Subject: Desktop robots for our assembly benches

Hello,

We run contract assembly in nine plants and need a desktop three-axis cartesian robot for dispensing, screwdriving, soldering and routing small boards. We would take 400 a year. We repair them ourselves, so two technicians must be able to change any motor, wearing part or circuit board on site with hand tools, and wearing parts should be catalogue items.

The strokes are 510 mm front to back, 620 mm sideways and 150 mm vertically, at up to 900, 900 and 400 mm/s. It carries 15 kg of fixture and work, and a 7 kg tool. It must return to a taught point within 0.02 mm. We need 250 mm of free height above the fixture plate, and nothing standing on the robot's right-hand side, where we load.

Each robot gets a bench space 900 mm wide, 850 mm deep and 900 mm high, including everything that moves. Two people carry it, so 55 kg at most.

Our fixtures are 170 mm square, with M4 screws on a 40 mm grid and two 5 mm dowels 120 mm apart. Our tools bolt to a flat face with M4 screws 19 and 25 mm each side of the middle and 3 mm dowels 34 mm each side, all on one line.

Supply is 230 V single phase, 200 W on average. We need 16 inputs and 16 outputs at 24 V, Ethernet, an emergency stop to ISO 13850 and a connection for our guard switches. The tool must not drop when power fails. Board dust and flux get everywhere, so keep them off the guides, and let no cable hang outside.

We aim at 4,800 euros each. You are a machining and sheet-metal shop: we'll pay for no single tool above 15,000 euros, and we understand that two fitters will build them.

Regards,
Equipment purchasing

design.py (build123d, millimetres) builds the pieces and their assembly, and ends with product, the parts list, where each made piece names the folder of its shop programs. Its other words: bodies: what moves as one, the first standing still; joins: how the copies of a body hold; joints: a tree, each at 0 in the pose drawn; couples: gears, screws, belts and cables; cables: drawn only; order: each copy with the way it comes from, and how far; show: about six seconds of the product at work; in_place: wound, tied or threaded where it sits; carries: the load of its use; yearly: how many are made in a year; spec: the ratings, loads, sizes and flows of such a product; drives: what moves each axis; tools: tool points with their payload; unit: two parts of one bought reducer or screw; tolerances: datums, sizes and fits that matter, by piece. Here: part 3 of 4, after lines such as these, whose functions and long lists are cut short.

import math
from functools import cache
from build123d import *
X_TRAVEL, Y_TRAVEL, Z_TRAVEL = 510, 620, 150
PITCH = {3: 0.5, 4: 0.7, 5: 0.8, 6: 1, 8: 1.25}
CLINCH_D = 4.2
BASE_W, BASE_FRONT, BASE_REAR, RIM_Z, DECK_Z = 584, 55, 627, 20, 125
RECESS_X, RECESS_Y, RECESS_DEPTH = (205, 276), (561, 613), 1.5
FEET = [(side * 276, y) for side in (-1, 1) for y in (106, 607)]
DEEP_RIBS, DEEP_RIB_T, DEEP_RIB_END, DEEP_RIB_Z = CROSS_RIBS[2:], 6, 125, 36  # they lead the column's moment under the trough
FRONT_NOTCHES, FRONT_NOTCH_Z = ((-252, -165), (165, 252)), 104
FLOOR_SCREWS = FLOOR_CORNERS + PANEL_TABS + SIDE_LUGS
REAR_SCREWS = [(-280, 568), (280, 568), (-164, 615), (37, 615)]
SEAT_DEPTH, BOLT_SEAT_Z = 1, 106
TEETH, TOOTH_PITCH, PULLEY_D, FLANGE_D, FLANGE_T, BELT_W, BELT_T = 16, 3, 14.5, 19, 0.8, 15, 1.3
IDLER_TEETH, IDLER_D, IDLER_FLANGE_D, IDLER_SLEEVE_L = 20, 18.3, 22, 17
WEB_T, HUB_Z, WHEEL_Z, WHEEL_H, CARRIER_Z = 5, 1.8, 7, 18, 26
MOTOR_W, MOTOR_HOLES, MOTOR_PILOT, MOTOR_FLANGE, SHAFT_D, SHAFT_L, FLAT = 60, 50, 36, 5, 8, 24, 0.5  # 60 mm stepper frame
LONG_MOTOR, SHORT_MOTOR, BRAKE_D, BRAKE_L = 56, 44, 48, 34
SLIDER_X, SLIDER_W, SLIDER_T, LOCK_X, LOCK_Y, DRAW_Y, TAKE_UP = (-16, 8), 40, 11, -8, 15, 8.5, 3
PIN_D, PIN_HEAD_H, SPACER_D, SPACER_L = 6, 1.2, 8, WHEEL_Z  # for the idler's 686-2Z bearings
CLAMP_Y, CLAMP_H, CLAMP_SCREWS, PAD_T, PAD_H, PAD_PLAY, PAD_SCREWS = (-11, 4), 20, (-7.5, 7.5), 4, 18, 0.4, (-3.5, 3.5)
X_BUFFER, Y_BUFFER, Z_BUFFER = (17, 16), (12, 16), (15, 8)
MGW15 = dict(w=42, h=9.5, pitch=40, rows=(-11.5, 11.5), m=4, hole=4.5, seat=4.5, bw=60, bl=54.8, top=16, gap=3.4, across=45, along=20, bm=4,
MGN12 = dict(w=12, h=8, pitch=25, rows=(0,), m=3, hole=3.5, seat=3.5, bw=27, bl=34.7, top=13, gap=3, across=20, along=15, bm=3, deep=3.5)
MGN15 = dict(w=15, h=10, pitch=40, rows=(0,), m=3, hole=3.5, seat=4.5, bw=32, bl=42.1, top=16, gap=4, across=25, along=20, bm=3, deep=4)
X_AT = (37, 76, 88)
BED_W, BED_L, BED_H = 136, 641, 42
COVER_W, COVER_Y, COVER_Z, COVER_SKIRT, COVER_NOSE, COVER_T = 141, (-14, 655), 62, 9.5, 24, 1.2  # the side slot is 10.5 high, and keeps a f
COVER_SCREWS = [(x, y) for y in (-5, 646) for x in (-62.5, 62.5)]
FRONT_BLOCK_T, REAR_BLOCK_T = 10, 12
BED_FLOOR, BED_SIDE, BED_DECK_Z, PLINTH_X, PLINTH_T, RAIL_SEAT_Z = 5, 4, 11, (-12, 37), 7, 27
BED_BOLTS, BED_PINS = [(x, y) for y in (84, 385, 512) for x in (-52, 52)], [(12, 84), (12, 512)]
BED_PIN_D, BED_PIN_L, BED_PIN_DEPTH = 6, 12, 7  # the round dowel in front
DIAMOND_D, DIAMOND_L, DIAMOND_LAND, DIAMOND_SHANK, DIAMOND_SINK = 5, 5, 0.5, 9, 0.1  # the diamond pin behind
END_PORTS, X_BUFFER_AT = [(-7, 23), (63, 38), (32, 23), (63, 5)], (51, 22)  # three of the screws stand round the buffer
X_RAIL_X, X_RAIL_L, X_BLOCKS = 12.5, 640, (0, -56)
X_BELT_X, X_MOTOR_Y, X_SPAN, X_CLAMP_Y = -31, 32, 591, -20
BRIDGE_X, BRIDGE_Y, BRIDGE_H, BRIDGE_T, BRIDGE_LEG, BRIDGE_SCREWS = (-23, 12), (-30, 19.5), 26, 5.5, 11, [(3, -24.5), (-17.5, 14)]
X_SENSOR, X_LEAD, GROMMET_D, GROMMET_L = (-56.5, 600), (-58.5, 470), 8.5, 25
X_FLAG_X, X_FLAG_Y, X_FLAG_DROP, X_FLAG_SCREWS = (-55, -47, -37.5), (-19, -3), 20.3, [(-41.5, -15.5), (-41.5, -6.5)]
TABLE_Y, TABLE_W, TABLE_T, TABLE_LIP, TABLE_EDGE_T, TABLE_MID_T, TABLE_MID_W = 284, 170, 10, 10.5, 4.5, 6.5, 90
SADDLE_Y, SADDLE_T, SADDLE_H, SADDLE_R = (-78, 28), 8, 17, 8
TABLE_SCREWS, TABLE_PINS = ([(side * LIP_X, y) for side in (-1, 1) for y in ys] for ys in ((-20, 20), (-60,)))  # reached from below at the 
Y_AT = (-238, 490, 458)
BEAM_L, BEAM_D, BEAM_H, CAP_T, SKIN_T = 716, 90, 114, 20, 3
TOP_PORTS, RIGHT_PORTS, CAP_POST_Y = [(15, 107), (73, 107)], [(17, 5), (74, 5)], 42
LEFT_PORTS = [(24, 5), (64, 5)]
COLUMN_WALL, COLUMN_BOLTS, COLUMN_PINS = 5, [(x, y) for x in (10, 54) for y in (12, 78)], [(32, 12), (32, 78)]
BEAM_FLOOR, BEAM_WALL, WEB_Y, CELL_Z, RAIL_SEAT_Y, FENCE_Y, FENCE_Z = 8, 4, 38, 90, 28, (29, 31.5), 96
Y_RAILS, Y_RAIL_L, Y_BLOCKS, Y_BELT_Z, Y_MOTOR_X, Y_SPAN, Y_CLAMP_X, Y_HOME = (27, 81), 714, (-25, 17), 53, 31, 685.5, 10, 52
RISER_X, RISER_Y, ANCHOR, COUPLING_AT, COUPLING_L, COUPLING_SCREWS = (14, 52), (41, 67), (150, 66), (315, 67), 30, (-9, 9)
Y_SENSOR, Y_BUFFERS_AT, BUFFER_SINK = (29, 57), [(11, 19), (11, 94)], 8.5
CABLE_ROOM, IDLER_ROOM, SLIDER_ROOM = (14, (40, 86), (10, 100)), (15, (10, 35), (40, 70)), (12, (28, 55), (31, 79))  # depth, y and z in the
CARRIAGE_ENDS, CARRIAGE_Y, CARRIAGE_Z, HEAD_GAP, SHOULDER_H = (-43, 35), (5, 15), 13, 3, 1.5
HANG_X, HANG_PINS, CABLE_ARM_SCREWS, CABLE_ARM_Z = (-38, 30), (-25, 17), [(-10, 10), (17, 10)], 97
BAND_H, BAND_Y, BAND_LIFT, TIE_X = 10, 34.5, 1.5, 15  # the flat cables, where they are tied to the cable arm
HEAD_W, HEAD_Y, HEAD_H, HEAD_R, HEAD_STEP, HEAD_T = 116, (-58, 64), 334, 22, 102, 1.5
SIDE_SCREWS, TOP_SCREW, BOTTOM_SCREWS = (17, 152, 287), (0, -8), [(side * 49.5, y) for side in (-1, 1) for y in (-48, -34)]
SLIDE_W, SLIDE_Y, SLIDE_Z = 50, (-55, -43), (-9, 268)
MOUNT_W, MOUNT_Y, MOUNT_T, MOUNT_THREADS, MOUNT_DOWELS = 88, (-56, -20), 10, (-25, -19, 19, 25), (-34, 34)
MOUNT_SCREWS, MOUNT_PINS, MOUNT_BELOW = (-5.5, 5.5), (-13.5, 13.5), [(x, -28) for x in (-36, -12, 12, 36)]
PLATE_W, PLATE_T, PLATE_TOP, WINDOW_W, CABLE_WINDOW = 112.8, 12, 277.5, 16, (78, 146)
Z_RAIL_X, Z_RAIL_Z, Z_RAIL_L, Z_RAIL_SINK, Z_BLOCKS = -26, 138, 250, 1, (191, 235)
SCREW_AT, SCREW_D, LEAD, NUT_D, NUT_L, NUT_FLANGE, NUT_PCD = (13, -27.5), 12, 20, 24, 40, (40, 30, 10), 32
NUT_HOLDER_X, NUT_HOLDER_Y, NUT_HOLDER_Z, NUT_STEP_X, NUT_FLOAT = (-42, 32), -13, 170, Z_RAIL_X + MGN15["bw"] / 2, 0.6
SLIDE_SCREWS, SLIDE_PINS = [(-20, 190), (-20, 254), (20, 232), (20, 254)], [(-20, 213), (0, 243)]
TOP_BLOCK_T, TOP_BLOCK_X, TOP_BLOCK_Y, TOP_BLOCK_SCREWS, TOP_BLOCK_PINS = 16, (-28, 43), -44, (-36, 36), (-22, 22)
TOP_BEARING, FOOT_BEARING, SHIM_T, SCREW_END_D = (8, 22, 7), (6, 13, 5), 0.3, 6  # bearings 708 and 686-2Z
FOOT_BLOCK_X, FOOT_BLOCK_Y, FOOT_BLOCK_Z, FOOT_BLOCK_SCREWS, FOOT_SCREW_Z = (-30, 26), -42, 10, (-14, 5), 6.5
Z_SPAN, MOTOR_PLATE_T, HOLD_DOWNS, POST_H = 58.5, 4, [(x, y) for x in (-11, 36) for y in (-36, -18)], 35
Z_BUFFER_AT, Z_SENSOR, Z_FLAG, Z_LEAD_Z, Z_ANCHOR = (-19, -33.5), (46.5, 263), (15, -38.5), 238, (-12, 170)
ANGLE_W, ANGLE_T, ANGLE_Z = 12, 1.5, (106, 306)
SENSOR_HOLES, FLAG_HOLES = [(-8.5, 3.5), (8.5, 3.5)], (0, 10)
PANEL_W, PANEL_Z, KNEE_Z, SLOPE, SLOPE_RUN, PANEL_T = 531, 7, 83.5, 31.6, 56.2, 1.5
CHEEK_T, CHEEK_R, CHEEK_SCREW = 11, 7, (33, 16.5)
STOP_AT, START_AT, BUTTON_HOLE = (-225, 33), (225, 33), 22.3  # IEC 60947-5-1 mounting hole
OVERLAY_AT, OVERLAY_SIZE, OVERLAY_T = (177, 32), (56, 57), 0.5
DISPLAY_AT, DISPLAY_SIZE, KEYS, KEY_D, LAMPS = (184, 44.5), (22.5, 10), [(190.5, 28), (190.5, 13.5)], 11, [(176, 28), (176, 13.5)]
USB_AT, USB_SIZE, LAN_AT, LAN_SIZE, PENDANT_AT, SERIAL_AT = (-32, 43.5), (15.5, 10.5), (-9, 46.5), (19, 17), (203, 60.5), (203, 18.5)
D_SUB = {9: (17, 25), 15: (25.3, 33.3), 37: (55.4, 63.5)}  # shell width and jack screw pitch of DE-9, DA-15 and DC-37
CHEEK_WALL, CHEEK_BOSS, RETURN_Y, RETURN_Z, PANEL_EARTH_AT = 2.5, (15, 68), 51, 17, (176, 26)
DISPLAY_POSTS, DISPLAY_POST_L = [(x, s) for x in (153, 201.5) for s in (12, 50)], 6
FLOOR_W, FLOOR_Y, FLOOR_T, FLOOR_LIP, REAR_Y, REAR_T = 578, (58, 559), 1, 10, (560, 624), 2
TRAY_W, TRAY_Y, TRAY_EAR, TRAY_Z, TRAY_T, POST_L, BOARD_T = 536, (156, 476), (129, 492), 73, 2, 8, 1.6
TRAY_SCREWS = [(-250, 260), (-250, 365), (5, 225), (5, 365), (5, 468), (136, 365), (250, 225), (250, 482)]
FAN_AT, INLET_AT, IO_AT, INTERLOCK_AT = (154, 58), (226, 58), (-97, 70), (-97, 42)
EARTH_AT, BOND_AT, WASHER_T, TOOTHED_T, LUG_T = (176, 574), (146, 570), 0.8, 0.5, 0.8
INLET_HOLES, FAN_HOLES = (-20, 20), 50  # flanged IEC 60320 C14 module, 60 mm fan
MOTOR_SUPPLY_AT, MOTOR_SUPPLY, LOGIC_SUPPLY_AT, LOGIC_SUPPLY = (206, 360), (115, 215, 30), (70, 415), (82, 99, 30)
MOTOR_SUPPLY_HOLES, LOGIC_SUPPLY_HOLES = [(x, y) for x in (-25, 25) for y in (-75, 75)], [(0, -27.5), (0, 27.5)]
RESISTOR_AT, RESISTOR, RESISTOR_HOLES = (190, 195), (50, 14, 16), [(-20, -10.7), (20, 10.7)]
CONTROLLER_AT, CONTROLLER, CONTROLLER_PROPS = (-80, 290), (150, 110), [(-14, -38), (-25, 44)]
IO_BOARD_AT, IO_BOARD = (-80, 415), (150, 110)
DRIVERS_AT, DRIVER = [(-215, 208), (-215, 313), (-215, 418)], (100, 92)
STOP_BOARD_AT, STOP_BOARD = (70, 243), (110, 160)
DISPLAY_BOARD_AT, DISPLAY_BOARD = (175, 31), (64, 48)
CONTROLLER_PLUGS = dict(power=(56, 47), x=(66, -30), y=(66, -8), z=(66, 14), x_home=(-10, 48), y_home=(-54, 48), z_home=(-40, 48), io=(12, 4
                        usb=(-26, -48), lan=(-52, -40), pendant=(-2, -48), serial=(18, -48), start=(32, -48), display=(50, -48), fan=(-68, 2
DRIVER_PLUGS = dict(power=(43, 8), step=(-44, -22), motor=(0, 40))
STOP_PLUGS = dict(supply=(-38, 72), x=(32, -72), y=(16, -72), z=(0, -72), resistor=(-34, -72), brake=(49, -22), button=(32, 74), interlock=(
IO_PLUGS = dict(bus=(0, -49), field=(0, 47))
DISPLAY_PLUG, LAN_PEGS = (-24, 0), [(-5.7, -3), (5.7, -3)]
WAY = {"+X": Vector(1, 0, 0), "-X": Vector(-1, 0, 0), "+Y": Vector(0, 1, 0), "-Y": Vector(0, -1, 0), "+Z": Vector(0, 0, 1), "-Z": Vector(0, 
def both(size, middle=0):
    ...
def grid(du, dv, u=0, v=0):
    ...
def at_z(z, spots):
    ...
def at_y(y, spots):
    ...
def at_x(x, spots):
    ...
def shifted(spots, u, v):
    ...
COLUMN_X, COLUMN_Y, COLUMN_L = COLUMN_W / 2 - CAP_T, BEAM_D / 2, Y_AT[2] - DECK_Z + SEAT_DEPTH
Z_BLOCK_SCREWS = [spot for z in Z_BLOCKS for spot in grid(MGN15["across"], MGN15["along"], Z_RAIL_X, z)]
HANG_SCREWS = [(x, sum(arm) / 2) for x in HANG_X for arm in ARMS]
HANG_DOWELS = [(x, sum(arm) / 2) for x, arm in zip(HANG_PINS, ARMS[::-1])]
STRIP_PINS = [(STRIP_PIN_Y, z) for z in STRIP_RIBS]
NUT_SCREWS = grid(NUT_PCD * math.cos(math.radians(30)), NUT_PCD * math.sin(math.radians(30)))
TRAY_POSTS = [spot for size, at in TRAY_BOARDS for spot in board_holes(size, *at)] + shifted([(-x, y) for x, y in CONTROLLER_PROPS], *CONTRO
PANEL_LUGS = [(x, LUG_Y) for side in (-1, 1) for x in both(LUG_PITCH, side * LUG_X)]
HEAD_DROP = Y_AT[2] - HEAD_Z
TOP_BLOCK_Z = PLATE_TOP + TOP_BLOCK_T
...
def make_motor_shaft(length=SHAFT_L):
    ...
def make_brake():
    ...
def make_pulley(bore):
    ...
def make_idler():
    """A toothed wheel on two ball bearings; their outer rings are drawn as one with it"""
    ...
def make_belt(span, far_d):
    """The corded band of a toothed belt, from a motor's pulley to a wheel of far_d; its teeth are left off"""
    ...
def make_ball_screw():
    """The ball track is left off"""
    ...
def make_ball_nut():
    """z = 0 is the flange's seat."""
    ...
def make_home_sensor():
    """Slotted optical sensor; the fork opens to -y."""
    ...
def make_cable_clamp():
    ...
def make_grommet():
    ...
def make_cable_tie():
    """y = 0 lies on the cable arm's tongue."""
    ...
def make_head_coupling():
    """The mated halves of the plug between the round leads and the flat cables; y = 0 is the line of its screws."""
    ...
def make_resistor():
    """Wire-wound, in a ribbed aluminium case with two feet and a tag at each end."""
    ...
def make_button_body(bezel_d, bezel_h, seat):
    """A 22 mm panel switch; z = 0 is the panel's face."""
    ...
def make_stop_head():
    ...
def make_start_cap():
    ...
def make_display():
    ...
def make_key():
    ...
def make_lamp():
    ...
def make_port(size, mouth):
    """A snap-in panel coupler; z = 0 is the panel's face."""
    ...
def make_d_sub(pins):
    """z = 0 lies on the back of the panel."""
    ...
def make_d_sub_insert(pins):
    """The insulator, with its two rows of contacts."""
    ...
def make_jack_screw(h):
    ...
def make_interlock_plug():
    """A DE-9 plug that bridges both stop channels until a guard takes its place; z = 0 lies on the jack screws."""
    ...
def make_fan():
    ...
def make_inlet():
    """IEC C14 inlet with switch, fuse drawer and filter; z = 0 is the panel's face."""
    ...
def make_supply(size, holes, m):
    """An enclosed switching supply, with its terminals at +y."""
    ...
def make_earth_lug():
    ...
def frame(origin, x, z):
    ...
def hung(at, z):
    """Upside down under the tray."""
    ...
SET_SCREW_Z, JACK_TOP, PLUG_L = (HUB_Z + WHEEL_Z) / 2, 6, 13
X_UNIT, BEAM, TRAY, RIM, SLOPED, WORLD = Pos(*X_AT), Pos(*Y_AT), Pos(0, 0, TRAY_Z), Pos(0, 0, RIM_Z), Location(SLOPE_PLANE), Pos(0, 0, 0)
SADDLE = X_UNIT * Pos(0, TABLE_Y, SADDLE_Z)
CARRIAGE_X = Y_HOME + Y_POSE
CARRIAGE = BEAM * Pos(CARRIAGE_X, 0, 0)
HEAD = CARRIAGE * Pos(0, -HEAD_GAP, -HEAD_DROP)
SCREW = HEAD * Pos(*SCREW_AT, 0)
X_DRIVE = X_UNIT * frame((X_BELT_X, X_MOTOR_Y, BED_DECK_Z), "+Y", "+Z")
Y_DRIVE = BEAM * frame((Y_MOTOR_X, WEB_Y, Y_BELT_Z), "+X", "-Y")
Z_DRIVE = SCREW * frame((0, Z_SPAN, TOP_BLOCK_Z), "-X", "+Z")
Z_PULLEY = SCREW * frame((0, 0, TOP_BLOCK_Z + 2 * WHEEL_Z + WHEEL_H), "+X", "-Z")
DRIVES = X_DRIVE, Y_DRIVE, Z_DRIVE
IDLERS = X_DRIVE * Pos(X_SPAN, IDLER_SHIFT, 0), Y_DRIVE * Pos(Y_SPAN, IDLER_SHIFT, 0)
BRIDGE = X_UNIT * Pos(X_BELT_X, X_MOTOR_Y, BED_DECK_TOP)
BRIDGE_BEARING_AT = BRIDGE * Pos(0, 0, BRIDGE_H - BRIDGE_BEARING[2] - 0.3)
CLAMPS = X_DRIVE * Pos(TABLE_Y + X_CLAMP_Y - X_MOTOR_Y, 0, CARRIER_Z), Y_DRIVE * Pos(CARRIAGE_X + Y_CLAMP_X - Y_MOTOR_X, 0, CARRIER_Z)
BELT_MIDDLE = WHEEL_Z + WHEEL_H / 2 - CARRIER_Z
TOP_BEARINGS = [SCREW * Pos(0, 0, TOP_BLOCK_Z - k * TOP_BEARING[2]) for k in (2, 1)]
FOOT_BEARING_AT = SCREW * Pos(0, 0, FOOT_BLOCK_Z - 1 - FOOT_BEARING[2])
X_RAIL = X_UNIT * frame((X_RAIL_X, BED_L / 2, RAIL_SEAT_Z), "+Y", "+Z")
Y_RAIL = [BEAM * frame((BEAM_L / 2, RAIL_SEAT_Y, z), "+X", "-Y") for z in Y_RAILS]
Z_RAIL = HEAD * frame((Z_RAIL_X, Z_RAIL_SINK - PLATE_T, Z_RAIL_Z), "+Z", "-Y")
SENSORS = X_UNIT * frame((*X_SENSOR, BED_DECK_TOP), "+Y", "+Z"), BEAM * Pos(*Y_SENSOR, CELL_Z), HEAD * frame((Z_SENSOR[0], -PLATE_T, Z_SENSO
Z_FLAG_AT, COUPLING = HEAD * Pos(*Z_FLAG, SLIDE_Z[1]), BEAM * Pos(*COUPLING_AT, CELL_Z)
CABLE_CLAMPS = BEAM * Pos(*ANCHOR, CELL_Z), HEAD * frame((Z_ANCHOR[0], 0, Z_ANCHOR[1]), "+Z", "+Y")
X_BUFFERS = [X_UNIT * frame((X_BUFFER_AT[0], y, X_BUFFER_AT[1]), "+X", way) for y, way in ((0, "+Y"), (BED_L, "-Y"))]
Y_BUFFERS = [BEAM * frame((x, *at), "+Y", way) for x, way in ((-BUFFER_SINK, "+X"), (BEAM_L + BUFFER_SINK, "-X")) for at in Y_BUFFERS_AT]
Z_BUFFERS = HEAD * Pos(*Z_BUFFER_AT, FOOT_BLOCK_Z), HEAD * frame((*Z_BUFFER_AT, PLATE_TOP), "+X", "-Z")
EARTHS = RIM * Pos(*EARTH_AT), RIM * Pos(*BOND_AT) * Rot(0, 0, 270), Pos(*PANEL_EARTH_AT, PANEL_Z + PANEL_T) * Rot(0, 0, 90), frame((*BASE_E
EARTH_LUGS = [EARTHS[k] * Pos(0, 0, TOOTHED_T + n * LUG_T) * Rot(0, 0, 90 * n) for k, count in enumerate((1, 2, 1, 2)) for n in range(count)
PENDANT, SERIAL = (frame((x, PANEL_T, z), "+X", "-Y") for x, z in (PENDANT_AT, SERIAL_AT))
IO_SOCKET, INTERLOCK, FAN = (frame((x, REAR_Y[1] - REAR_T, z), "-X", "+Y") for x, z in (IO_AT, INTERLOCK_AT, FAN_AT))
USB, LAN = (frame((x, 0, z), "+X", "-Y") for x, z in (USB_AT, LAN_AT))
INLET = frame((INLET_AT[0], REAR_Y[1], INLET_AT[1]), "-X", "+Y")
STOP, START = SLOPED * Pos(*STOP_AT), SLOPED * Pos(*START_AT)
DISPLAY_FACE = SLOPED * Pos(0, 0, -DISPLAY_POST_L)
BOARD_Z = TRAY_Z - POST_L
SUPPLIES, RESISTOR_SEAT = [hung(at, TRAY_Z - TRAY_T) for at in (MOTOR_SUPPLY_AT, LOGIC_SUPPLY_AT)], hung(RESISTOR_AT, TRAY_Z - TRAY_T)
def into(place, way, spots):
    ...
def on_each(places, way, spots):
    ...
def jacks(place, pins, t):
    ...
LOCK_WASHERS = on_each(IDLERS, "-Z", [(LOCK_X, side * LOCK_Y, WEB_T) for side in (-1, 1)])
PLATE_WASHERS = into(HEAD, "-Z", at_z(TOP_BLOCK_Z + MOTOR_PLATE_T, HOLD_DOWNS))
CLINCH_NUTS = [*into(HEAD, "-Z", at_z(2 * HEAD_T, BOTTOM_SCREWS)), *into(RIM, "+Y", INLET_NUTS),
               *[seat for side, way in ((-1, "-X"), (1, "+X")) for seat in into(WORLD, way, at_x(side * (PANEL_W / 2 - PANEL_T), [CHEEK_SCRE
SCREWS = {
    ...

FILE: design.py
    "Z block screw": ("ISO4762", 3, 16, into(HEAD, "+Y", at_y(SLIDE_Y[1] + 3.5, Z_BLOCK_SCREWS))),
    "Motor screw": ("ISO4762", 4, 10, on_each(DRIVES, "+Z", at_z(-MOTOR_FLANGE, grid(MOTOR_HOLES, MOTOR_HOLES)))),
    "Pulley set screw": ("ISO4026", 3, 4, on_each(DRIVES, "-Y", [(0, SHAFT_D / 2 - FLAT + 4, SET_SCREW_Z)]) + into(Z_PULLEY, "-Y", [(0, SCREW_END_D / 2 - FLAT + 4, SET_SCREW_Z)])),
    "Second set screw": ("ISO4026", 3, 4, on_each(DRIVES, "-X", [(SHAFT_D / 2 + 4, 0, SET_SCREW_Z)]) + into(Z_PULLEY, "-X", [(SCREW_END_D / 2 + 4, 0, SET_SCREW_Z)])),
    "Pad set screw": ("ISO4026", 3, 8, on_each(CLAMPS, "-Y", [(x, PAD_T - PULLEY_D / 2 - 1 + 8, BELT_MIDDLE) for x in PAD_SCREWS])),  # 0.15 N m: the grooves carry the pull
    "Pin set screw": ("ISO4026", 3, 5, on_each(IDLERS, "-X", [(PIN_D / 2 + 5, 0, -SLIDER_T / 2)])),
    "Clamp screw": ("ISO4762", 3, 10, into(CLAMPS[0], "-Z", [(x, 0, 4.5) for x in CLAMP_SCREWS]) + into(CARRIAGE, "+Y", [(Y_CLAMP_X + x, CARRIAGE_Y[0] + 3.2, Y_BELT_Z) for x in CLAMP_SCREWS])),
    "Lock screw": ("ISO4762", 4, 12, [at * Pos(0, 0, WASHER_T) for at in LOCK_WASHERS]),
    # Each long belt is set to its drive's peak pull, so that no run goes slack: X to 150 N a run, Y to 90 N
    "X draw screw": ("ISO4762", 4, 30, into(X_UNIT, "-Y", [(X_IDLER[0] - DRAW_Y, BED_L + REAR_BLOCK_T - 4.5, BED_DECK_Z - SLIDER_T / 2)])),
    "Y draw screw": ("ISO4762", 4, 20, into(BEAM, "-X", [(BEAM_L + CAP_T - 4.5, WEB_Y + SLIDER_T / 2, Y_IDLER[1] + DRAW_Y)])),
    "Bridge screw": ("ISO4762", 4, 25, into(BRIDGE, "-Z", at_z(BRIDGE_H - BRIDGE_T, BRIDGE_SCREWS))),  # tightened while the belt is slack, so that the shaft centres its bearing
    "Sensor screw": ("ISO7045", 3, 6, on_each(SENSORS, "-Z", at_z(2.5, SENSOR_HOLES))),
    "Flag screw": ("ISO7045", 3, 6, into(SADDLE, "+Z", at_z(-1, X_FLAG_SCREWS)) + into(Z_FLAG_AT, "-Z", [(x, 0, 1) for x in FLAG_HOLES]) + into(CARRIAGE, "-Z", at_z(CABLE_ARM_Z + 1, CABLE_ARM_SCREWS))),
    "Cable clamp screw": ("ISO7045", 3, 6, on_each(CABLE_CLAMPS, "-Z", [(0, 0, 1.5)])),
    "Coupling screw": ("ISO7045", 3, 6, into(COUPLING, "-Z", [(x, 0, 2.5) for x in COUPLING_SCREWS])),
    "Bed bolt": ("ISO4762", 6, 16, into(X_UNIT, "-Z", at_z(BED_FLOOR, BED_BOLTS))),
    "End block screw": ("ISO4762", 4, 16, into(X_UNIT, "+Y", at_y(-5.5, END_PORTS)) + into(X_UNIT, "-Y", at_y(BED_L + 5.5, END_PORTS))),
    "X cover screw": ("ISO7380", 4, 8, into(X_UNIT, "-Z", at_z(COVER_Z, COVER_SCREWS))),
    "Table screw": ("ISO4762", 4, 16, into(SADDLE, "+Z", at_z(6.5, TABLE_SCREWS))),
    "Column bolt": ("ISO4762", 8, 35, into(WORLD, "+Z", at_z(BOLT_SEAT_Z, shifted(COLUMN_BOLTS, *Y_AT[:2])))),
    "Beam bolt": ("ISO7380", 8, 25, into(BEAM, "-Z", at_z(BEAM_FLOOR, COLUMN_BOLTS))),
    "Cap screw": ("ISO4762", 3, 25, into(BEAM, "+X", at_x(3.5 - CAP_T, TOP_PORTS)) + into(BEAM, "-X", at_x(BEAM_L + CAP_T - 3.5, TOP_PORTS))),
    "Lower cap screw": ("ISO4762", 4, 25, into(BEAM, "+X", at_x(4.5 - CAP_T, LEFT_PORTS)) + into(BEAM, "-X", at_x(BEAM_L + CAP_T - 4.5, RIGHT_PORTS))),
    "Hang screw": ("ISO4762", 4, 20, into(CARRIAGE, "+Y", at_y(4.5 - PLATE_T - HEAD_GAP, HANG_SCREWS))),
    "Foot block screw": ("ISO4762", 4, 16, into(HEAD, "-Y", [(x, -4.5, FOOT_SCREW_Z) for x in FOOT_BLOCK_SCREWS])),
    "Bearing block screw": ("ISO4762", 4, 20, into(HEAD, "-Z", [(x, -PLATE_T / 2, TOP_BLOCK_Z - 4.5) for x in TOP_BLOCK_SCREWS])),
    "Motor plate screw": ("ISO4762", 4, 12, [at * Pos(0, 0, WASHER_T) for at in PLATE_WASHERS]),
    "Ball nut screw": ("ISO4762", 4, 16, into(SCREW, "+Z", at_z(NUT_HOLDER_Z, NUT_SCREWS))),
    "Slide screw": ("ISO4762", 4, 12, into(HEAD, "+Y", at_y(SLIDE_Y[0] + 6, SLIDE_SCREWS))),
    "Mount screw": ("ISO4762", 5, 16, into(HEAD, "+Z", [(x, sum(SLIDE_Y) / 2, SLIDE_Z[0] - MOUNT_T + 5) for x in MOUNT_SCREWS])),
    "Head cover screw": ("ISO7380", 4, 8, [seat for side, way in ((-1, "+X"), (1, "-X")) for seat in into(HEAD, way, [(side * HEAD_W / 2, -PLATE_T / 2, z) for z in SIDE_SCREWS])] + into(HEAD, "-Z", at_z(HEAD_H, [TOP_SCREW]))),
    "Bottom plate screw": ("ISO4762", 3, 6, into(HEAD, "+Z", at_z(0, BOTTOM_SCREWS))),
    "Cheek screw": ("ISO7045", 3, 6, [seat for side, way in ((-1, "+X"), (1, "-X")) for seat in into(WORLD, way, at_x(side * (PANEL_W / 2 + CHEEK_WALL), [CHEEK_SCREW]))]),
    "Cheek tapping screw": ("TAPPING", 2.9, 8, [seat for side, way in ((-1, "-X"), (1, "+X")) for seat in into(WORLD, way, at_x(side * (PANEL_W / 2 - PANEL_T), [CHEEK_BOSS]))]),
    "Earth screw": ("ISO7045", 4, 8, [EARTH_LUGS[-1] * Pos(0, 0, LUG_T)]),
    "Plug screw": ("ISO7045", 3, 16, jacks(INTERLOCK, 9, JACK_TOP + PLUG_L)),
    "Panel screw": ("ISO7045", 4, 8, into(WORLD, "+Z", at_z(FRONT_NOTCH_Z - PANEL_T, PANEL_LUGS))),
    "Board screw": ("ISO7045", 3, 6, into(WORLD, "+Z", at_z(BOARD_Z - BOARD_T, TRAY_POSTS)) + into(DISPLAY_FACE, "+Z", at_z(-BOARD_T, DISPLAY_POSTS))),
    "Motor supply screw": ("ISO7045", 4, 5, into(TRAY, "-Z", at_z(0, shifted(MOTOR_SUPPLY_HOLES, *MOTOR_SUPPLY_AT)))),  # these supplies take 3 mm of screw at most
    "Logic supply screw": ("ISO7045", 3, 5, into(TRAY, "-Z", at_z(0, shifted(LOGIC_SUPPLY_HOLES, *LOGIC_SUPPLY_AT)))),
    "Resistor screw": ("ISO7045", 3, 8, into(RESISTOR_SEAT, "-Z", at_z(2.5, RESISTOR_HOLES))),
    "Inlet screw": ("ISO7045", 3, 8, into(INLET, "-Z", [(0, y, 3) for y in INLET_HOLES])),
    "Fan screw": ("ISO7045", 4, 25, into(FAN, "-Z", at_z(REAR_T, grid(FAN_HOLES, FAN_HOLES)))),
    "Tray screw": ("ISO7045", 4, 8, into(TRAY, "+Z", at_z(-TRAY_T, TRAY_SCREWS))),
    "Rear panel screw": ("ISO7045", 4, 10, into(RIM, "+Z", at_z(-REAR_T, REAR_SCREWS))),
    "Bottom cover screw": ("ISO7045", 4, 10, into(RIM, "+Z", at_z(-FLOOR_T, FLOOR_SCREWS))),

    "Foot screw": ("ISO4762", 6, 20, into(RIM, "+Z", at_z(-8, FEET))),
}
# Each kind of dowel: diameter, length, places (its pressed end is the origin), the piece that it is pressed into
DOWELS = {
    "Base dowel": (6, 16, into(WORLD, "-Z", at_z(DECK_Z - SEAT_DEPTH - 8, shifted(COLUMN_PINS, *Y_AT[:2]))), "Base-1"),
    "Bed dowel": (BED_PIN_D, BED_PIN_L, into(X_UNIT, "-Z", at_z(-BED_PIN_DEPTH, BED_PINS[:1])), "Base-1"),
    "Column dowel": (6, 16, into(BEAM, "-Z", at_z(-9, COLUMN_PINS)), "Column-1"),
    "Left strip dowel": (3, 12, into(BEAM, "-X", at_x(-6, STRIP_PINS)), "Left end cap-1"),
    "Right strip dowel": (3, 12, into(BEAM, "+X", at_x(BEAM_L + 6, STRIP_PINS)), "Right end cap-1"),
    "Table dowel": (4, 10, into(SADDLE, "-Z", at_z(SADDLE_H - 6, TABLE_PINS)), "Saddle-1"),
    "Hang dowel": (4, 12, into(CARRIAGE, "+Y", at_y(6 - HEAD_GAP, HANG_DOWELS)), "Y carriage-1"),
    "Bearing block dowel": (4, 10, into(HEAD, "-Z", [(x, -PLATE_T / 2, PLATE_TOP - 6) for x in TOP_BLOCK_PINS]), "Z plate-1"),
    "Slide dowel": (4, 12, into(HEAD, "+Y", at_y(SLIDE_Y[1] + 6, SLIDE_PINS)), "Z carriage-1"),
    "Mount dowel": (4, 12, into(HEAD, "+Z", [(x, sum(SLIDE_Y) / 2, SLIDE_Z[0] + 6) for x in MOUNT_PINS]), "Z slide-1"),
}


def screws(name):
    standard, m, length, places = SCREWS[name]
    return [place * make_screw(standard, m, length) for place in places]


def dowels(name):
    d, length, places, _ = DOWELS[name]
    return [place * make_dowel(d, length) for place in places]


def copies(piece, places):
    return [place * piece for place in places]


if __name__ == "__main__":
    assembly = Compound(children=[
        WORLD * make_base(),  # Base-1
        Pos(sum(RECESS_X) / 2, sum(RECESS_Y) / 2, DECK_Z - RECESS_DEPTH) * make_rating_plate(),  # Rating plate-1
        TRAY * make_tray(),  # Tray-1
        RIM * make_rear_panel(),  # Rear panel-1
        RIM * make_bottom_cover(),  # Bottom cover-1
        *copies(make_foot(), into(RIM, "-Z", at_z(0, FEET))),  # Foot
        WORLD * make_front_panel(),  # Front panel-1
        Pos(-PANEL_W / 2, 0, 0) * make_left_cheek(),  # Left cheek-1
        Pos(PANEL_W / 2, 0, 0) * make_right_cheek(),  # Right cheek-1
        SLOPED * Pos(*OVERLAY_AT) * make_overlay(),  # Overlay-1
        STOP * make_ring(BUTTON_HOLE, 40, 1),  # Stop collar-1
        STOP * make_button_body(26, 5, 1),  # Stop switch-1
        STOP * Pos(0, 0, 6) * make_stop_head(),  # Stop head-1
        START * make_button_body(28, 1.6, 0),  # Start switch-1
        START * Pos(0, 0, 1.6) * make_start_cap(),  # Start cap-1
        *[at * Pos(0, 0, -PANEL_T - 4) * make_nut(22, 26, 4) for at in (STOP, START)],  # Button nut
        DISPLAY_FACE * Pos(*DISPLAY_BOARD_AT, -BOARD_T) * make_display_board(),  # Display board-1
        DISPLAY_FACE * Pos(*DISPLAY_AT) * make_display(),  # Display-1
        *[DISPLAY_FACE * Pos(*at) * make_key() for at in KEYS],  # Key
        *[DISPLAY_FACE * Pos(*at) * make_lamp() for at in LAMPS],  # Lamp
        *copies(make_ring(3, CLINCH_D, DISPLAY_POST_L), into(SLOPED, "+Z", at_z(0, DISPLAY_POSTS))),  # Display standoff
        USB * make_port(USB_SIZE, (12.5, 5.1)),  # USB socket-1
        LAN * make_port(LAN_SIZE, (11.8, 7.2)),  # LAN socket-1
        PENDANT * make_d_sub(15),  # Pendant socket-1
        PENDANT * make_d_sub_insert(15),  # Pendant insert-1
        *copies(make_d_sub(9), (SERIAL, INTERLOCK)),  # Nine-pin socket
        *copies(make_d_sub_insert(9), (SERIAL, INTERLOCK)),  # Nine-pin insert
        IO_SOCKET * make_d_sub(37),  # IO socket-1
        IO_SOCKET * make_d_sub_insert(37),  # IO insert-1
        *copies(make_jack_screw(JACK_TOP - PANEL_T), jacks(PENDANT, 15, PANEL_T) + jacks(SERIAL, 9, PANEL_T)),  # Front jack screw
        *copies(make_jack_screw(JACK_TOP - REAR_T), jacks(IO_SOCKET, 37, REAR_T) + jacks(INTERLOCK, 9, REAR_T)),  # Rear jack screw
        INTERLOCK * Pos(0, 0, JACK_TOP) * make_interlock_plug(),  # Interlock plug-1
        hung(CONTROLLER_AT, BOARD_Z) * make_controller_board(),  # Controller board-1
        *copies(make_driver_board(), [hung(at, BOARD_Z) for at in DRIVERS_AT]),  # Driver board
        hung(STOP_BOARD_AT, BOARD_Z) * make_stop_board(),  # Stop board-1
        hung(IO_BOARD_AT, BOARD_Z) * make_io_board(),  # IO board-1
        *copies(make_ring(3, CLINCH_D, POST_L), into(TRAY, "+Z", at_z(0, TRAY_POSTS))),  # Board standoff
        SUPPLIES[0] * make_supply(MOTOR_SUPPLY, MOTOR_SUPPLY_HOLES, 4),  # Motor supply-1
        SUPPLIES[1] * make_supply(LOGIC_SUPPLY, LOGIC_SUPPLY_HOLES, 3),  # Logic supply-1
        RESISTOR_SEAT * make_resistor(),  # Braking resistor-1
        INLET * make_inlet(),  # Mains inlet-1
        FAN * make_fan(),  # Fan-1
        *copies(make_nut(4, 7, 5), into(FAN, "+Z", at_z(-15, grid(FAN_HOLES, FAN_HOLES)))),  # Fan nut
        *[at * Pos(0, 0, -t) * make_dowel(4, 12) for at, t in zip(EARTHS, (REAR_T, REAR_T, PANEL_T))],  # Earth stud
        *copies(make_ring(4.3, 8, TOOTHED_T), EARTHS),  # Toothed washer
        *copies(make_earth_lug(), EARTH_LUGS),  # Earth lug
        *[EARTH_LUGS[k] * Pos(0, 0, LUG_T) * make_nut(4, 7, 3.2) for k in (0, 2, 3)],  # Earth nut

        X_UNIT * make_x_bed(),  # X bed-1
        X_UNIT * make_front_end_block(),  # Front end block-1
        X_UNIT * Pos(0, BED_L, 0) * make_rear_end_block(),  # Rear end block-1
        X_UNIT * Pos(0, 0, COVER_Z) * make_x_cover(),  # X cover-1
        X_UNIT * Pos(0, 0, COVER_SEAT_Z) * make_cover_stiffener(),  # Cover stiffener-1
        X_UNIT * Pos(*X_LEAD, BED_DECK_TOP) * make_grommet(),  # Grommet-1
        X_RAIL * make_rail(MGW15, X_RAIL_L),  # X rail-1
        *copies(make_guide_block(MGW15), [X_RAIL * Pos(TABLE_Y + y - BED_L / 2, 0, 0) for y in X_BLOCKS]),  # X block
        SADDLE * make_saddle(),  # Saddle-1
        SADDLE * Pos(0, 0, SADDLE_H) * make_table(),  # Table-1
        X_DRIVE * make_motor(LONG_MOTOR),  # X motor-1
        X_DRIVE * make_motor_shaft(WEB_T + BRIDGE_H),  # X motor shaft-1
        X_DRIVE * make_belt(X_SPAN, IDLER_D),  # X belt-1
        BRIDGE * make_shaft_bridge(),  # Shaft bridge-1
        BRIDGE_BEARING_AT * make_ring(8, 10.6, 5),  # Bridge inner ring-1
        BRIDGE_BEARING_AT * make_ring(10.8, 16, 5),  # Bridge outer ring-1
        SADDLE * make_x_home_flag(),  # X home flag-1
        *copies(make_buffer(*X_BUFFER), X_BUFFERS),  # X buffer

        BEAM * Pos(COLUMN_X, COLUMN_Y, -COLUMN_L) * make_column(),  # Column-1
        BEAM * make_y_beam(),  # Y beam-1
        BEAM * make_beam_top_cover(),  # Beam top cover-1
        BEAM * Pos(0, 0, STRIP_Z) * make_beam_face_strip(),  # Beam face strip-1
        BEAM * make_left_end_cap(),  # Left end cap-1
        BEAM * Pos(BEAM_L, 0, 0) * make_right_end_cap(),  # Right end cap-1
        *copies(make_rail(MGN12, Y_RAIL_L), Y_RAIL),  # Y rail
        *copies(make_guide_block(MGN12), [rail * Pos(CARRIAGE_X + x - BEAM_L / 2, 0, 0) for rail in Y_RAIL for x in Y_BLOCKS]),  # Y block
        CARRIAGE * make_y_carriage(),  # Y carriage-1
        CARRIAGE * Pos(0, 0, CABLE_ARM_Z) * make_cable_arm(),  # Cable arm-1
        CARRIAGE * Pos(TIE_X, BAND_Y, CELL_Z + BAND_LIFT) * make_cable_tie(),  # Cable tie-1
        COUPLING * make_head_coupling(),  # Head coupling-1
        Y_DRIVE * Rot(0, 0, 180) * make_motor(SHORT_MOTOR),  # Y motor-1
        Y_DRIVE * make_motor_shaft(),  # Y motor shaft-1
        Y_DRIVE * make_belt(Y_SPAN, IDLER_D),  # Y belt-1
        *copies(make_buffer(*Y_BUFFER), Y_BUFFERS),  # Y buffer

        *copies(make_pulley(SHAFT_D), DRIVES),  # Motor pulley
        *copies(make_idler_slider(), IDLERS),  # Idler slider
        *copies(make_idler_pin(), IDLERS),  # Idler pin
        *copies(make_idler(), [at * Pos(0, 0, WHEEL_Z) for at in IDLERS]),  # Idler
        *copies(make_ring(PIN_D, SPACER_D, IDLER_SLEEVE_L), [at * Pos(0, 0, WHEEL_Z) for at in IDLERS]),  # Idler inner ring
        *copies(make_idler_spacer(), IDLERS),  # Idler spacer
        *copies(make_belt_clamp(), CLAMPS),  # Belt clamp
        *copies(make_clamp_pad(), [at * frame((0, -PULLEY_D / 2, BELT_MIDDLE), "+X", "-Y") for at in CLAMPS]),  # Clamp pad
        *copies(make_ring(4.3, 9, WASHER_T), LOCK_WASHERS + PLATE_WASHERS),  # Washer
        *copies(make_home_sensor(), SENSORS),  # Home sensor
        Z_FLAG_AT * make_home_flag(),  # Home flag-1
        *copies(make_buffer(*Z_BUFFER), Z_BUFFERS),  # Buffer
        *copies(make_cable_clamp(), CABLE_CLAMPS),  # Cable clamp

        HEAD * make_z_plate(),  # Z plate-1
        HEAD * Pos(0, 0, PLATE_TOP) * make_bearing_block(),  # Bearing block-1
        HEAD * make_foot_block(),  # Foot block-1
        HEAD * Pos(0, 0, TOP_BLOCK_Z) * make_motor_plate(),  # Motor plate-1
        Z_RAIL * make_rail(MGN15, Z_RAIL_L),  # Z rail-1
        *copies(make_guide_block(MGN15), [Z_RAIL * Pos(z - Z_RAIL_Z, 0, 0) for z in Z_BLOCKS]),  # Z block
        HEAD * make_z_carriage(),  # Z carriage-1
        HEAD * make_z_slide(),  # Z slide-1
        HEAD * Pos(0, 0, SLIDE_Z[0]) * make_tool_mount(),  # Tool mount-1
        SCREW * make_ball_screw(),  # Ball screw-1
        SCREW * Pos(0, 0, NUT_HOLDER_Z + NUT_FLANGE[2]) * make_ball_nut(),  # Ball nut-1
        *copies(make_ring(8, 12.5, 7), TOP_BEARINGS),  # Thrust inner ring
        *copies(make_ring(12.7, 22, 7), TOP_BEARINGS),  # Thrust outer ring
        FOOT_BEARING_AT * make_ring(6, 8.2, 5),  # Foot inner ring-1
        FOOT_BEARING_AT * make_ring(8.4, 13, 5),  # Foot outer ring-1
        TOP_BEARINGS[0] * Pos(0, 0, -SHIM_T) * make_ring(16, 22, SHIM_T),  # Bearing shim-1
        SCREW * Pos(0, 0, TOP_BLOCK_Z) * make_locknut(),  # Locknut-1
        Z_PULLEY * make_pulley(SCREW_END_D),  # Screw pulley-1
        Z_DRIVE * make_motor(LONG_MOTOR),  # Z motor-1
        Z_DRIVE * make_motor_shaft(),  # Z motor shaft-1
        Z_DRIVE * Pos(0, 0, -LONG_MOTOR) * make_brake(),  # Z brake-1
        SCREW * frame((0, 0, TOP_BLOCK_Z), "+Y", "+Z") * make_belt(Z_SPAN, PULLEY_D),  # Z belt-1
        HEAD * Pos(*TOP_SCREW, TOP_BLOCK_Z + MOTOR_PLATE_T) * make_cover_post(),  # Cover post-1
        HEAD * make_head_cover(),  # Head cover-1
        *[HEAD * Pos(side * (HEAD_W / 2 - HEAD_T), HEAD_Y[1] - HEAD_T, ANGLE_Z[0]) * Rot(0, 0, 225 - 45 * side) * make_cover_angle() for side in (-1, 1)],  # Cover angle
        *copies(make_clinch_nut(), CLINCH_NUTS),  # Clinch nut
        HEAD * make_head_bottom_plate(),  # Head bottom plate-1

        *screws("X rail screw"),  # X rail screw
        *screws("Y rail screw"),  # Y rail screw
        *screws("Z rail screw"),  # Z rail screw
        *screws("X block screw"),  # X block screw
        *screws("Y block screw"),  # Y block screw
        *screws("Z block screw"),  # Z block screw
        *screws("Motor screw"),  # Motor screw
        *screws("Pulley set screw"),  # Pulley set screw
        *screws("Second set screw"),  # Second set screw
        *screws("Pad set screw"),  # Pad set screw
        *screws("Pin set screw"),  # Pin set screw
        *screws("Clamp screw"),  # Clamp screw
        *screws("Lock screw"),  # Lock screw
        *screws("X draw screw"),  # X draw screw
        *screws("Y draw screw"),  # Y draw screw
        *screws("Bridge screw"),  # Bridge screw
        *screws("Sensor screw"),  # Sensor screw
        *screws("Flag screw"),  # Flag screw
        *screws("Cable clamp screw"),  # Cable clamp screw
        *screws("Coupling screw"),  # Coupling screw
        *screws("Bed bolt"),  # Bed bolt
        *screws("End block screw"),  # End block screw
        *screws("X cover screw"),  # X cover screw
        *screws("Table screw"),  # Table screw
        *screws("Column bolt"),  # Column bolt
        *screws("Beam bolt"),  # Beam bolt
        *screws("Cap screw"),  # Cap screw
        *screws("Lower cap screw"),  # Lower cap screw
        *screws("Hang screw"),  # Hang screw
        *screws("Foot block screw"),  # Foot block screw
        *screws("Bearing block screw"),  # Bearing block screw
        *screws("Motor plate screw"),  # Motor plate screw
        *screws("Ball nut screw"),  # Ball nut screw
        *screws("Slide screw"),  # Slide screw
        *screws("Mount screw"),  # Mount screw
        *screws("Head cover screw"),  # Head cover screw
        *screws("Bottom plate screw"),  # Bottom plate screw
        *screws("Cheek screw"),  # Cheek screw
        *screws("Cheek tapping screw"),  # Cheek tapping screw
        *screws("Earth screw"),  # Earth screw
        *screws("Plug screw"),  # Plug screw
        *screws("Panel screw"),  # Panel screw
        *screws("Board screw"),  # Board screw
        *screws("Motor supply screw"),  # Motor supply screw
        *screws("Logic supply screw"),  # Logic supply screw
        *screws("Resistor screw"),  # Resistor screw
        *screws("Inlet screw"),  # Inlet screw
        *screws("Fan screw"),  # Fan screw
        *screws("Tray screw"),  # Tray screw
        *screws("Rear panel screw"),  # Rear panel screw
        *screws("Bottom cover screw"),  # Bottom cover screw
        *screws("Foot screw"),  # Foot screw
        *dowels("Base dowel"),  # Base dowel
        *dowels("Bed dowel"),  # Bed dowel
        X_UNIT * Pos(*BED_PINS[1], -DIAMOND_SINK) * make_diamond_pin(),  # Bed diamond pin-1
        *dowels("Column dowel"),  # Column dowel
        *dowels("Left strip dowel"),  # Left strip dowel
        *dowels("Right strip dowel"),  # Right strip dowel
        *dowels("Table dowel"),  # Table dowel
        *dowels("Hang dowel"),  # Hang dowel
        *dowels("Bearing block dowel"),  # Bearing block dowel
        *dowels("Slide dowel"),  # Slide dowel
        *dowels("Mount dowel"),  # Mount dowel
    ])

# ================= Cables
def course(place, body, corners, r):
    """Points and headings along straight runs whose corners are bent to radius r."""
    points = [(place * Pos(*corner)).position for corner in corners]
    ways = [(b - a).normalized() for a, b in zip(points, points[1:])]
    marks = [(points[0], ways[0])]
    for corner, before, after in zip(points[1:], ways, ways[1:]):
        reach = r * math.tan(math.radians(before.get_angle(after)) / 2)
        marks += [(corner - before * reach, before), (corner + after * reach, after)]
    marks.append((points[-1], ways[-1]))
    kept = [mark for k, mark in enumerate(marks) if k == 0 or (mark[0] - marks[k - 1][0]).dot(mark[1]) > 0.3]
    return [[body, [round(v, 2) for v in point], [round(v, 3) for v in way]] for point, way in kept]


def spot(place, *xyz):
    return tuple((place * Pos(*xyz)).position)


def plug(board_at, at):
    return spot(hung(board_at, BOARD_Z), *at, BOARD_T)


def leave(point, level):
    """From an upright socket or terminal to the level that its lead runs on."""
    return [point, (*point[:2], level)]


def enter(point, level):
    return leave(point, level)[::-1]


def cable(d, colour, corners, *moving):
    return {"d": d, "finish": colour + " plastic", "through": course(WORLD, "frame", corners, 3.2 * d) + [mark for part in moving for mark in part]}


def pair(d, colours, corners):
    """Two leads side by side."""
    return [cable(d, colour, [(x + side * 0.4 * d, y + side * 0.4 * d, z) for x, y, z in corners]) for side, colour in zip((-1, 1), colours)]


def link(d, colour, a, b, level, *via):
    """From one upright socket over to another."""
    return cable(d, colour, leave(a, level) + at_z(level, via) + enter(b, level))


def controller(name):
    return plug(CONTROLLER_AT, CONTROLLER_PLUGS[name])


def stop_board(name):
    return plug(STOP_BOARD_AT, STOP_PLUGS[name])


def driver(k, name):
    return plug(DRIVERS_AT[k], DRIVER_PLUGS[name])


def terminal(k, x):
    """On the motor supply (0) or the logic supply (1)."""
    return spot(SUPPLIES[k], x, (MOTOR_SUPPLY, LOGIC_SUPPLY)[k][1] / 2 - 7, 16)


def behind(place, depth, run, *rest):
    """From the back of a panel part, straight on, then by further corners."""
    return [spot(place, 0, 0, -depth), spot(place, 0, 0, -depth - run), *rest]


def to_socket(corners, level, via, socket):
    return corners + at_z(level, via) + enter(socket, level)


def riser(d, socket, level, via, lane, *in_beam):
    """From a socket in the base, under the deep rib and up the column to the beam's floor; lane is its y in the beam."""
    x = sum(RISER_X) / 2
    start = leave(socket, level) + at_z(level, [*via, (Y_AT[0] + x, DEEP_RIBS[0] - 10), (Y_AT[0] + x, Y_AT[1] + lane)])
    return cable(d, "black", start + [spot(BEAM, *corner) for corner in [(x, lane, BEAM_FLOOR + 8), *in_beam]])


def to_trough(d, socket, level, via, lane, y, *rest):
    """On under the Y motor, up through the left end cap and out onto the cell's roof at y."""
    x = 4.5 - CABLE_ROOM[0]
    return riser(d, socket, level, via, lane, (x, lane, BEAM_FLOOR + 8), (x, y, CELL_Z + 5), *rest)


def to_coupling(d, socket, level, via, lane, y):
    return to_trough(d, socket, level, via, lane, y, (60, y, CELL_Z + 5), (110, y, CELL_Z + d / 2), (COUPLING_AT[0] - COUPLING_L / 2, y, CELL_Z + d / 2))


def flat_cable(d, layer, *last):
    """A high-flex band, 10 wide and d thick. It stands on edge in the trough, which holds both of its runs, and rolls at 12 to 18 d;
    it is folded flat on the cable arm, and passes the upper slot and the back plate. layer is its place in the stack."""
    fixed, moving, z, lane = BEAM_D - BEAM_WALL - layer, BAND_Y + layer, CELL_Z + BAND_H / 2, 3
    r, turn = (fixed - moving) / 2, (Y_HOME + Y_TRAVEL + CARRIAGE_X) / 2 + TIE_X
    loop = course(BEAM, "frame", [(COUPLING_AT[0] + COUPLING_L / 2, fixed, z), (turn + r, fixed, z), (turn + r, moving, z), (turn - 20, moving, z)], r)
    top = CABLE_ARM_Z + 1.2 + layer
    on_arm = course(CARRIAGE, "head", [(TIE_X + 20, moving, z + BAND_LIFT), (TIE_X - 2, moving, z + BAND_LIFT), (lane, moving, top + 0.5), (lane, 20, top), (lane, 10, top)], 3.1 * d)
    rise = [(lane, 11, top + HEAD_DROP), (lane, layer - 10, top + HEAD_DROP), (lane, layer - 10, 118), (lane, layer + 0.1, 142), (lane, layer + 0.1, Z_ANCHOR[1] + 10)]
    return {"d": d, "finish": "grey plastic", "through": loop + on_arm + course(HEAD, "head", rise + list(last), 3.1 * d)[1:]}


MOTOR_PLUG_X = MOTOR_W / 2 + 4
Z_PLUG = (SCREW_AT[0] - MOTOR_PLUG_X, SCREW_AT[1] + Z_SPAN, TOP_BLOCK_Z - LONG_MOTOR + 6)
BRAKE_PLUG = (SCREW_AT[0] - BRAKE_D / 2 - 4, SCREW_AT[1] + Z_SPAN, TOP_BLOCK_Z - LONG_MOTOR - BRAKE_L + 12)
Z_EYE = (Z_SENSOR[0] + 3, -PLATE_T - 8, Z_SENSOR[1] - 3)
X_PLUG, Y_PLUG = spot(X_DRIVE, MOTOR_PLUG_X, 0, 6 - LONG_MOTOR), (Y_MOTOR_X - MOTOR_PLUG_X + 1, WEB_Y + SHORT_MOTOR - 6, Y_BELT_Z - 8)
X_EYE, Y_EYE = spot(SENSORS[0], -3, 2, 8), (Y_SENSOR[0] - 3, Y_SENSOR[1] + 3, CELL_Z + 5)
EARTH, SUPPLY_BOND, BASE_BOND, PANEL_EARTH, BASE_EARTH, PANEL_BOND = (spot(lug_at, 11, 0, 3.6) for lug_at in EARTH_LUGS)
MAINS = [spot(INLET, x, 0, -52) for x in (-14, 0, 14)]
RESISTOR_TAGS = [spot(RESISTOR_SEAT, x, 0, RESISTOR[2] / 2 + 0.5) for x in both(RESISTOR[0] + 16)]

# Rails and what they feed:
#   mains    100-120 or 200-240 V, 3.2 A at most: inlet (switch, T4A fuse, filter) -> both supplies
#   earth    inlet -> a stud of its own on the rear panel; from the bonding stud beside it to the supplies and the base's screw, and from there to the front panel
#   24 V M   motor supply, 13.4 A -> stop board: 10 A fuse, two force-guided relays in series, precharge -> three drivers (2.4 A a phase, 3 A peak input each);
#            above 26.5 V a chopper puts the braking resistor on this rail (150 W)
#   24 V S   from the 10 A fuse through a 0.75 A resettable fuse: stop channels, relay coils and the Z brake (0.3 A)
#   24 V L   logic supply, 2.2 A -> controller: fan and I/O board; 5 V 1 A and 3.3 V are made on the controller; all that leaves it has a resettable fuse
#   field    the 16 inputs and 16 outputs are isolated, and take the user's own 24 V
#   X, Y and Z motors: five leads each, from drivers 1, 2 and 3; step, direction and enable come from the controller
#   stop button, pendant's stop and guard interlock: two closed channels, one on the plus and one on the minus side. When either opens, the Z brake drops in at once,
#            the controller ramps X and Y down within 0.35 s, and both relays drop after 0.5 s; the start button's second contact resets them if neither is welded
#   Z brake: released only while both channels, both relays and the controller's brake output are closed, and the motor rail is above 20 V
#   home sensors X, Y and Z: controller inputs
# Each cable ends in a keyed plug on a board's socket or a motor; the plugs' housings and the cores of a cable aren't drawn
CABLES = [
    *[cable(2.4, colour, to_socket([MAINS[k], (MAINS[k][0], 545, MAINS[k][2])], 32, [(MAINS[k][0], 515)], terminal(0, 10 * k - 44))) for k, colour in enumerate(("brown", "blue"))],
    cable(2.4, "green", [MAINS[2], (MAINS[2][0], 555, MAINS[2][2])] + enter(EARTH, MAINS[2][2])),
    cable(2.4, "green", to_socket(leave(SUPPLY_BOND, 36), 36, [], terminal(0, -24))),
    link(2.4, "green", BASE_BOND, BASE_EARTH, 64),
    link(2.4, "green", PANEL_EARTH, PANEL_BOND, 30, (170, 60), (170, 100), (138, 170), (138, 505)),
    *[link(2.4, colour, terminal(0, 10 * k - 44), terminal(1, 10 * k - 30), 24 + 2.5 * k) for k, colour in enumerate(("brown", "blue", "green"))],
    link(5, "red", terminal(0, 30), stop_board("supply"), 35, (130, 440)),
    link(4, "red", terminal(1, 25), controller("power"), 36),
    *[link(4, "red", stop_board(name), driver(k, "power"), 25 + 4.5 * k, (0, 150), (-240, 150)) for k, name in enumerate("xyz")],
    *[link(2.4, "white", stop_board("resistor"), tag, 40 + 3 * k) for k, tag in enumerate(RESISTOR_TAGS)],
    *[link(3, "grey", controller(name), driver(k, "step"), 42) for k, name in enumerate("xyz")],
    link(3, "grey", controller("stop"), stop_board("control"), 40, (0, 350), (0, 215)),
    link(4, "grey", controller("io"), plug(IO_BOARD_AT, IO_PLUGS["bus"]), 42),

    cable(5, "grey", to_socket(behind(IO_SOCKET, 10, 16.5), 26, [(IO_AT[0] + 12, 595.5)], plug(IO_BOARD_AT, IO_PLUGS["field"]))),
    cable(3, "yellow", to_socket(behind(INTERLOCK, 10, 11), 28, [(-125, 601), (-125, 520), (10, 490), (10, 345)], stop_board("interlock"))),
    *pair(1.4, ("red", "black"), to_socket([spot(FAN, 0, -26, -15), spot(FAN, 0, -26, -27)], 32, [(134, 590), (134, 490), (5, 478), (5, 345)], controller("fan"))),
    *pair(2.2, ("yellow", "orange"), to_socket(behind(STOP, 34, 14, (-225, 100, 58)), 40, [(-200, 146), (7, 146), (7, 330)], stop_board("button"))),
    *[cable(2.2, colour, to_socket(behind(START, 34, 14, (225 + 3 * k, 100, 58)), 36 + 3 * k, [(200, 146), (12, 146)], socket))
      for k, (colour, socket) in enumerate((("green", controller("start")), ("white", stop_board("reset"))))],
    *pair(2.2, ("red", "grey"), to_socket(behind(DISPLAY_FACE * Pos(*DISPLAY_BOARD_AT) * Pos(*DISPLAY_PLUG), BOARD_T, 30), 38, [(190, 50), (190, 110), (60, 150), (-20, 150)], controller("display"))),
    *[cable(4, colour, to_socket(behind(PENDANT, 10, 70), 26 + 5 * k, via, socket))
      for k, (colour, via, socket) in enumerate((("grey", [(170, 140), (-20, 140)], controller("pendant")), ("yellow", [(150, 150), (132, 200), (132, 330)], stop_board("pendant"))))],
    cable(4, "grey", to_socket(behind(SERIAL, 10, 16), 36, [(203, 55), (203, 125), (-40, 125)], controller("serial"))),
    # Straight plugs, 35 long, reach from the couplers through the notch in the front wall
    cable(4, "black", to_socket(behind(USB, 24, 46), 38, [(-60, 110)], controller("usb"))),
    cable(4, "blue", to_socket(behind(LAN, 24, 46), 38, [(-45, 84), (-45, 150)], controller("lan"))),
    cable(5, "black", to_socket([X_PLUG, (X_PLUG[0], 162, X_PLUG[2])], 38, [(-120, 170)], driver(0, "motor"))),
    cable(3, "black", to_socket([X_EYE, (X_EYE[0], X_AT[1] + X_LEAD[1], X_EYE[2])], 30, [(X_EYE[0], X_AT[1] + X_LEAD[1])], controller("x_home"))),
    riser(5, driver(1, "motor"), 26, [], 62, (Y_PLUG[0], Y_PLUG[1], BEAM_FLOOR + 8), Y_PLUG),
    to_trough(3, controller("y_home"), 32, [], 44, Y_EYE[1], Y_EYE),
    to_coupling(5, driver(2, "motor"), 31, [], 56.5, 82),
    to_coupling(3, stop_board("brake"), 24, [(8, 240), (8, 440)], 52, 77.5),
    to_coupling(3, controller("z_home"), 28, [], 48, 74),
    flat_cable(2, 1, (-30, 8, 200), (-36, Z_PLUG[1], Z_PLUG[2]), Z_PLUG),
    flat_cable(1.2, 2.6, (-24, BRAKE_PLUG[1], 196), (-24, *BRAKE_PLUG[1:]), BRAKE_PLUG),
    flat_cable(1.2, 3.8, (Z_EYE[0], 6, 200), (Z_EYE[0], 6, 222), (*Z_EYE[:2], 244), Z_EYE),
]


# ================= The product
def made(material, finish, *names):
    return {name: {"folder": name.lower().replace(" ", "_"), "material": material, "finish": finish} for name in names}


def bought(name, material, finish=None, grams=None, threads=None):
    return {key: value for key, value in dict(bought=name, material=material, finish=finish, grams=grams, threads=threads).items() if value}


def thread(male, d, start, end, pitch=None):
    return {"male": male, "d": d, "pitch": pitch or PITCH[d], "from": list(start), "to": list(end)}


def block_threads(guide):
    return [thread(False, guide["bm"], (x, y, guide["top"]), (x, y, guide["top"] - guide["deep"])) for x, y in grid(guide["along"], guide["across"])]


def jack_threads(pins):
    return [thread(False, 3, (side * D_SUB[pins][1] / 2, 0, 0), (side * D_SUB[pins][1] / 2, 0, -3.5)) for side in (-1, 1)]


def some(name, *numbers):
    return [f"{name}-{k}" for k in numbers]


def every(*names):
    return [f"{name}-{k + 1}" for name in names for k in range(len(SCREWS[name][3] if name in SCREWS else DOWELS[name][2]))]


def heading(place, way="+Z"):
    return [round(v, 4) for v in Vector(spot(place, *WAY[way])) - place.position]


def put(names, way=None, travel=0):
    names = [names] if isinstance(names, str) else names
    return {"put": names, **({"from": list(WAY[way]) if isinstance(way, str) else way, "travel": travel} if way else {})}


def fasten(name, *numbers):
    """Steps that drive screws or press dowels, one step for each direction."""
    *_, length, places = SCREWS[name] if name in SCREWS else DOWELS[name][:3]
    steps = {}
    for k in numbers or range(1, len(places) + 1):
        steps.setdefault(tuple(heading(places[k - 1])), []).append(f"{name}-{k}")
    return [put(names, list(way), length + 8) for way, names in steps.items()]


def group(name, *steps):
    return {"group": name, "steps": list(steps)}


def motor_group(axis, k, *more):
    way = heading(DRIVES[k - 1])
    return group(f"{axis} motor", put([f"{axis} motor-1", f"{axis} motor shaft-1", *more]), put(f"Motor pulley-{k}", way, 30), *fasten("Pulley set screw", k), *fasten("Second set screw", k))


def clamp_group(axis, k):
    return group(f"{axis} clamp", put(f"Belt clamp-{k}"), put(f"Clamp pad-{k}", heading(CLAMPS[k - 1]), 25), *fasten("Pad set screw", 2 * k - 1, 2 * k))


def idler_group(axis, k):
    out = heading(IDLERS[k - 1])
    return group(f"{axis} idler", put(f"Idler slider-{k}"), put(f"Idler spacer-{k}", out, 10), put([f"Idler-{k}", f"Idler inner ring-{k}"], out, 10), put(f"Idler pin-{k}", out, 40), *fasten("Pin set screw", k))


def hinge(name, on, place):
    return {"name": name, "type": "hinge", "on": on, "moves": name, "at": list(place.position), "axis": heading(place)}


WHITE, SATIN, BRIGHT = "#f3f3f1 paint", "#8f9085 anodised aluminium", "aluminium"
X_GUIDE, Y_GUIDE, Z_GUIDE = "linear ball guide MGW15C x 640, two blocks", "linear ball guide MGN12C x 714, two blocks", "linear ball guide MGN15C x 250, two blocks"
X_MOTOR, Y_MOTOR = "five-phase stepper motor 60 x 56, 24 V 2.4 A, 1.15 N m, shaft 31 long", "five-phase stepper motor 60 x 44, 24 V 2.4 A, 0.66 N m, for 200 N of belt pull"
Z_MOTOR = "five-phase stepper motor 60 x 56, 24 V 2.4 A, 1.15 N m, with power-off brake 24 V 7 W, 0.8 N m"
IDLER = "toothed idler 3GT, 20 teeth, 15 wide, with two ball bearings 686-2Z"
BALL_SCREW, THRUST_BEARING = "ground ball screw 12 x 20 with preloaded nut and machined ends", "angular contact ball bearing 708, 8 x 22 x 7"
STOP_BUTTON, START_BUTTON = "emergency stop switch 22 mm, latching, two closed contacts 24 V 2 A", "push-button switch 22 mm, flush, two open contacts 24 V 1 A"
PULLEY_THREAD = [thread(False, 3, (0, 8, SET_SCREW_Z), (0, 3, SET_SCREW_Z)), thread(False, 3, (8, 0, SET_SCREW_Z), (3, 0, SET_SCREW_Z))]
BUTTON_THREAD = [thread(True, 22, (0, 0, 0), (0, 0, -12), 1)]
DEGREES_PER_MM = 360 / (TEETH * TOOTH_PITCH)
STANDOFFS = some("Board standoff", *range(1, len(TRAY_POSTS) + 1))
BRIGHT_SCREWS = "Cap screw", "Lower cap screw", "Y draw screw", "X cover screw", "Head cover screw", "Bottom plate screw"
SLOPE_OUT, SLOPE_IN = heading(SLOPED), heading(SLOPED, "-Z")

product = {
    "name": "Desktop three-axis cartesian robot",
    "yearly": 400,
    "pieces": {
        **made("aluminium A356", WHITE, "Base"),
        **made("steel DC01", WHITE, "X cover", "Cover stiffener"),
        **made("steel DC01", "#3a4a58 paint", "Front panel"),
        **made("aluminium 5052-H32", "#e4e4e4 paint", "Head cover", "Head bottom plate"),
        **made("aluminium 5052-H32", BRIGHT, "Rating plate"),
        **made("ABS", "#ececec plastic", "Left cheek", "Right cheek"),
        **made("PET", "#aeb8c0 plastic", "Overlay"),
        **made("galvanised steel DX51D", "zinc steel", "Tray", "Rear panel", "Bottom cover", "Home flag", "X home flag", "Cable arm"),
        **made("mild steel S235", "zinc steel", "Motor plate", "Z slide"),
        **made("aluminium 6063-T6", SATIN, "Column", "Y beam", "Beam top cover", "Beam face strip"),
        **made("aluminium 6061-T6", SATIN, "Left end cap", "Right end cap"),
        **made("aluminium 6063-T6", "#7d8088 anodised aluminium", "Table"),
        **made("aluminium 6063-T6", BRIGHT, "X bed", "Saddle", "Cover angle"),
        **made("aluminium 6061-T6", BRIGHT, "Front end block", "Rear end block", "Y carriage", "Z plate", "Bearing block", "Foot block", "Z carriage", "Tool mount",
               "Shaft bridge", "Idler slider", "Clamp pad"),
        **made("aluminium 7075-T6", BRIGHT, "Belt clamp"),
        **made("alloy steel 42CrMo4", "blackened steel", "Idler pin"),  # from quenched and tempered bar
        **made("stainless steel 303", "stainless steel", "Idler spacer"),
        **made("FR4", "green", "Controller board", "Driver board", "Stop board", "IO board", "Display board"),
        "X rail": bought(X_GUIDE, "steel", grams=1830), "X block": bought(X_GUIDE, "steel", grams=150, threads=block_threads(MGW15)),
        "Y rail": bought(Y_GUIDE, "steel", grams=460), "Y block": bought(Y_GUIDE, "steel", grams=34, threads=block_threads(MGN12)),
        "Z rail": bought(Z_GUIDE, "steel", grams=265), "Z block": bought(Z_GUIDE, "steel", grams=59, threads=block_threads(MGN15)),
        "X motor": bought(X_MOTOR, "steel", "black paint", 700), "X motor shaft": bought(X_MOTOR, "steel", grams=22),
        "Y motor": bought(Y_MOTOR, "steel", "black paint", 540), "Y motor shaft": bought(Y_MOTOR, "steel", grams=22),
        "Z motor": bought(Z_MOTOR, "steel", "black paint", 700), "Z motor shaft": bought(Z_MOTOR, "steel", grams=22), "Z brake": bought(Z_MOTOR, "steel", "zinc steel", 300),
        "Motor pulley": bought("timing pulley 3GT, 16 teeth, 15 wide, bore 8", "aluminium", threads=PULLEY_THREAD),
        "Screw pulley": bought("timing pulley 3GT, 16 teeth, 15 wide, bore 6", "aluminium", threads=PULLEY_THREAD),
        "Idler": bought(IDLER, "aluminium"), "Idler inner ring": bought(IDLER, "steel"),
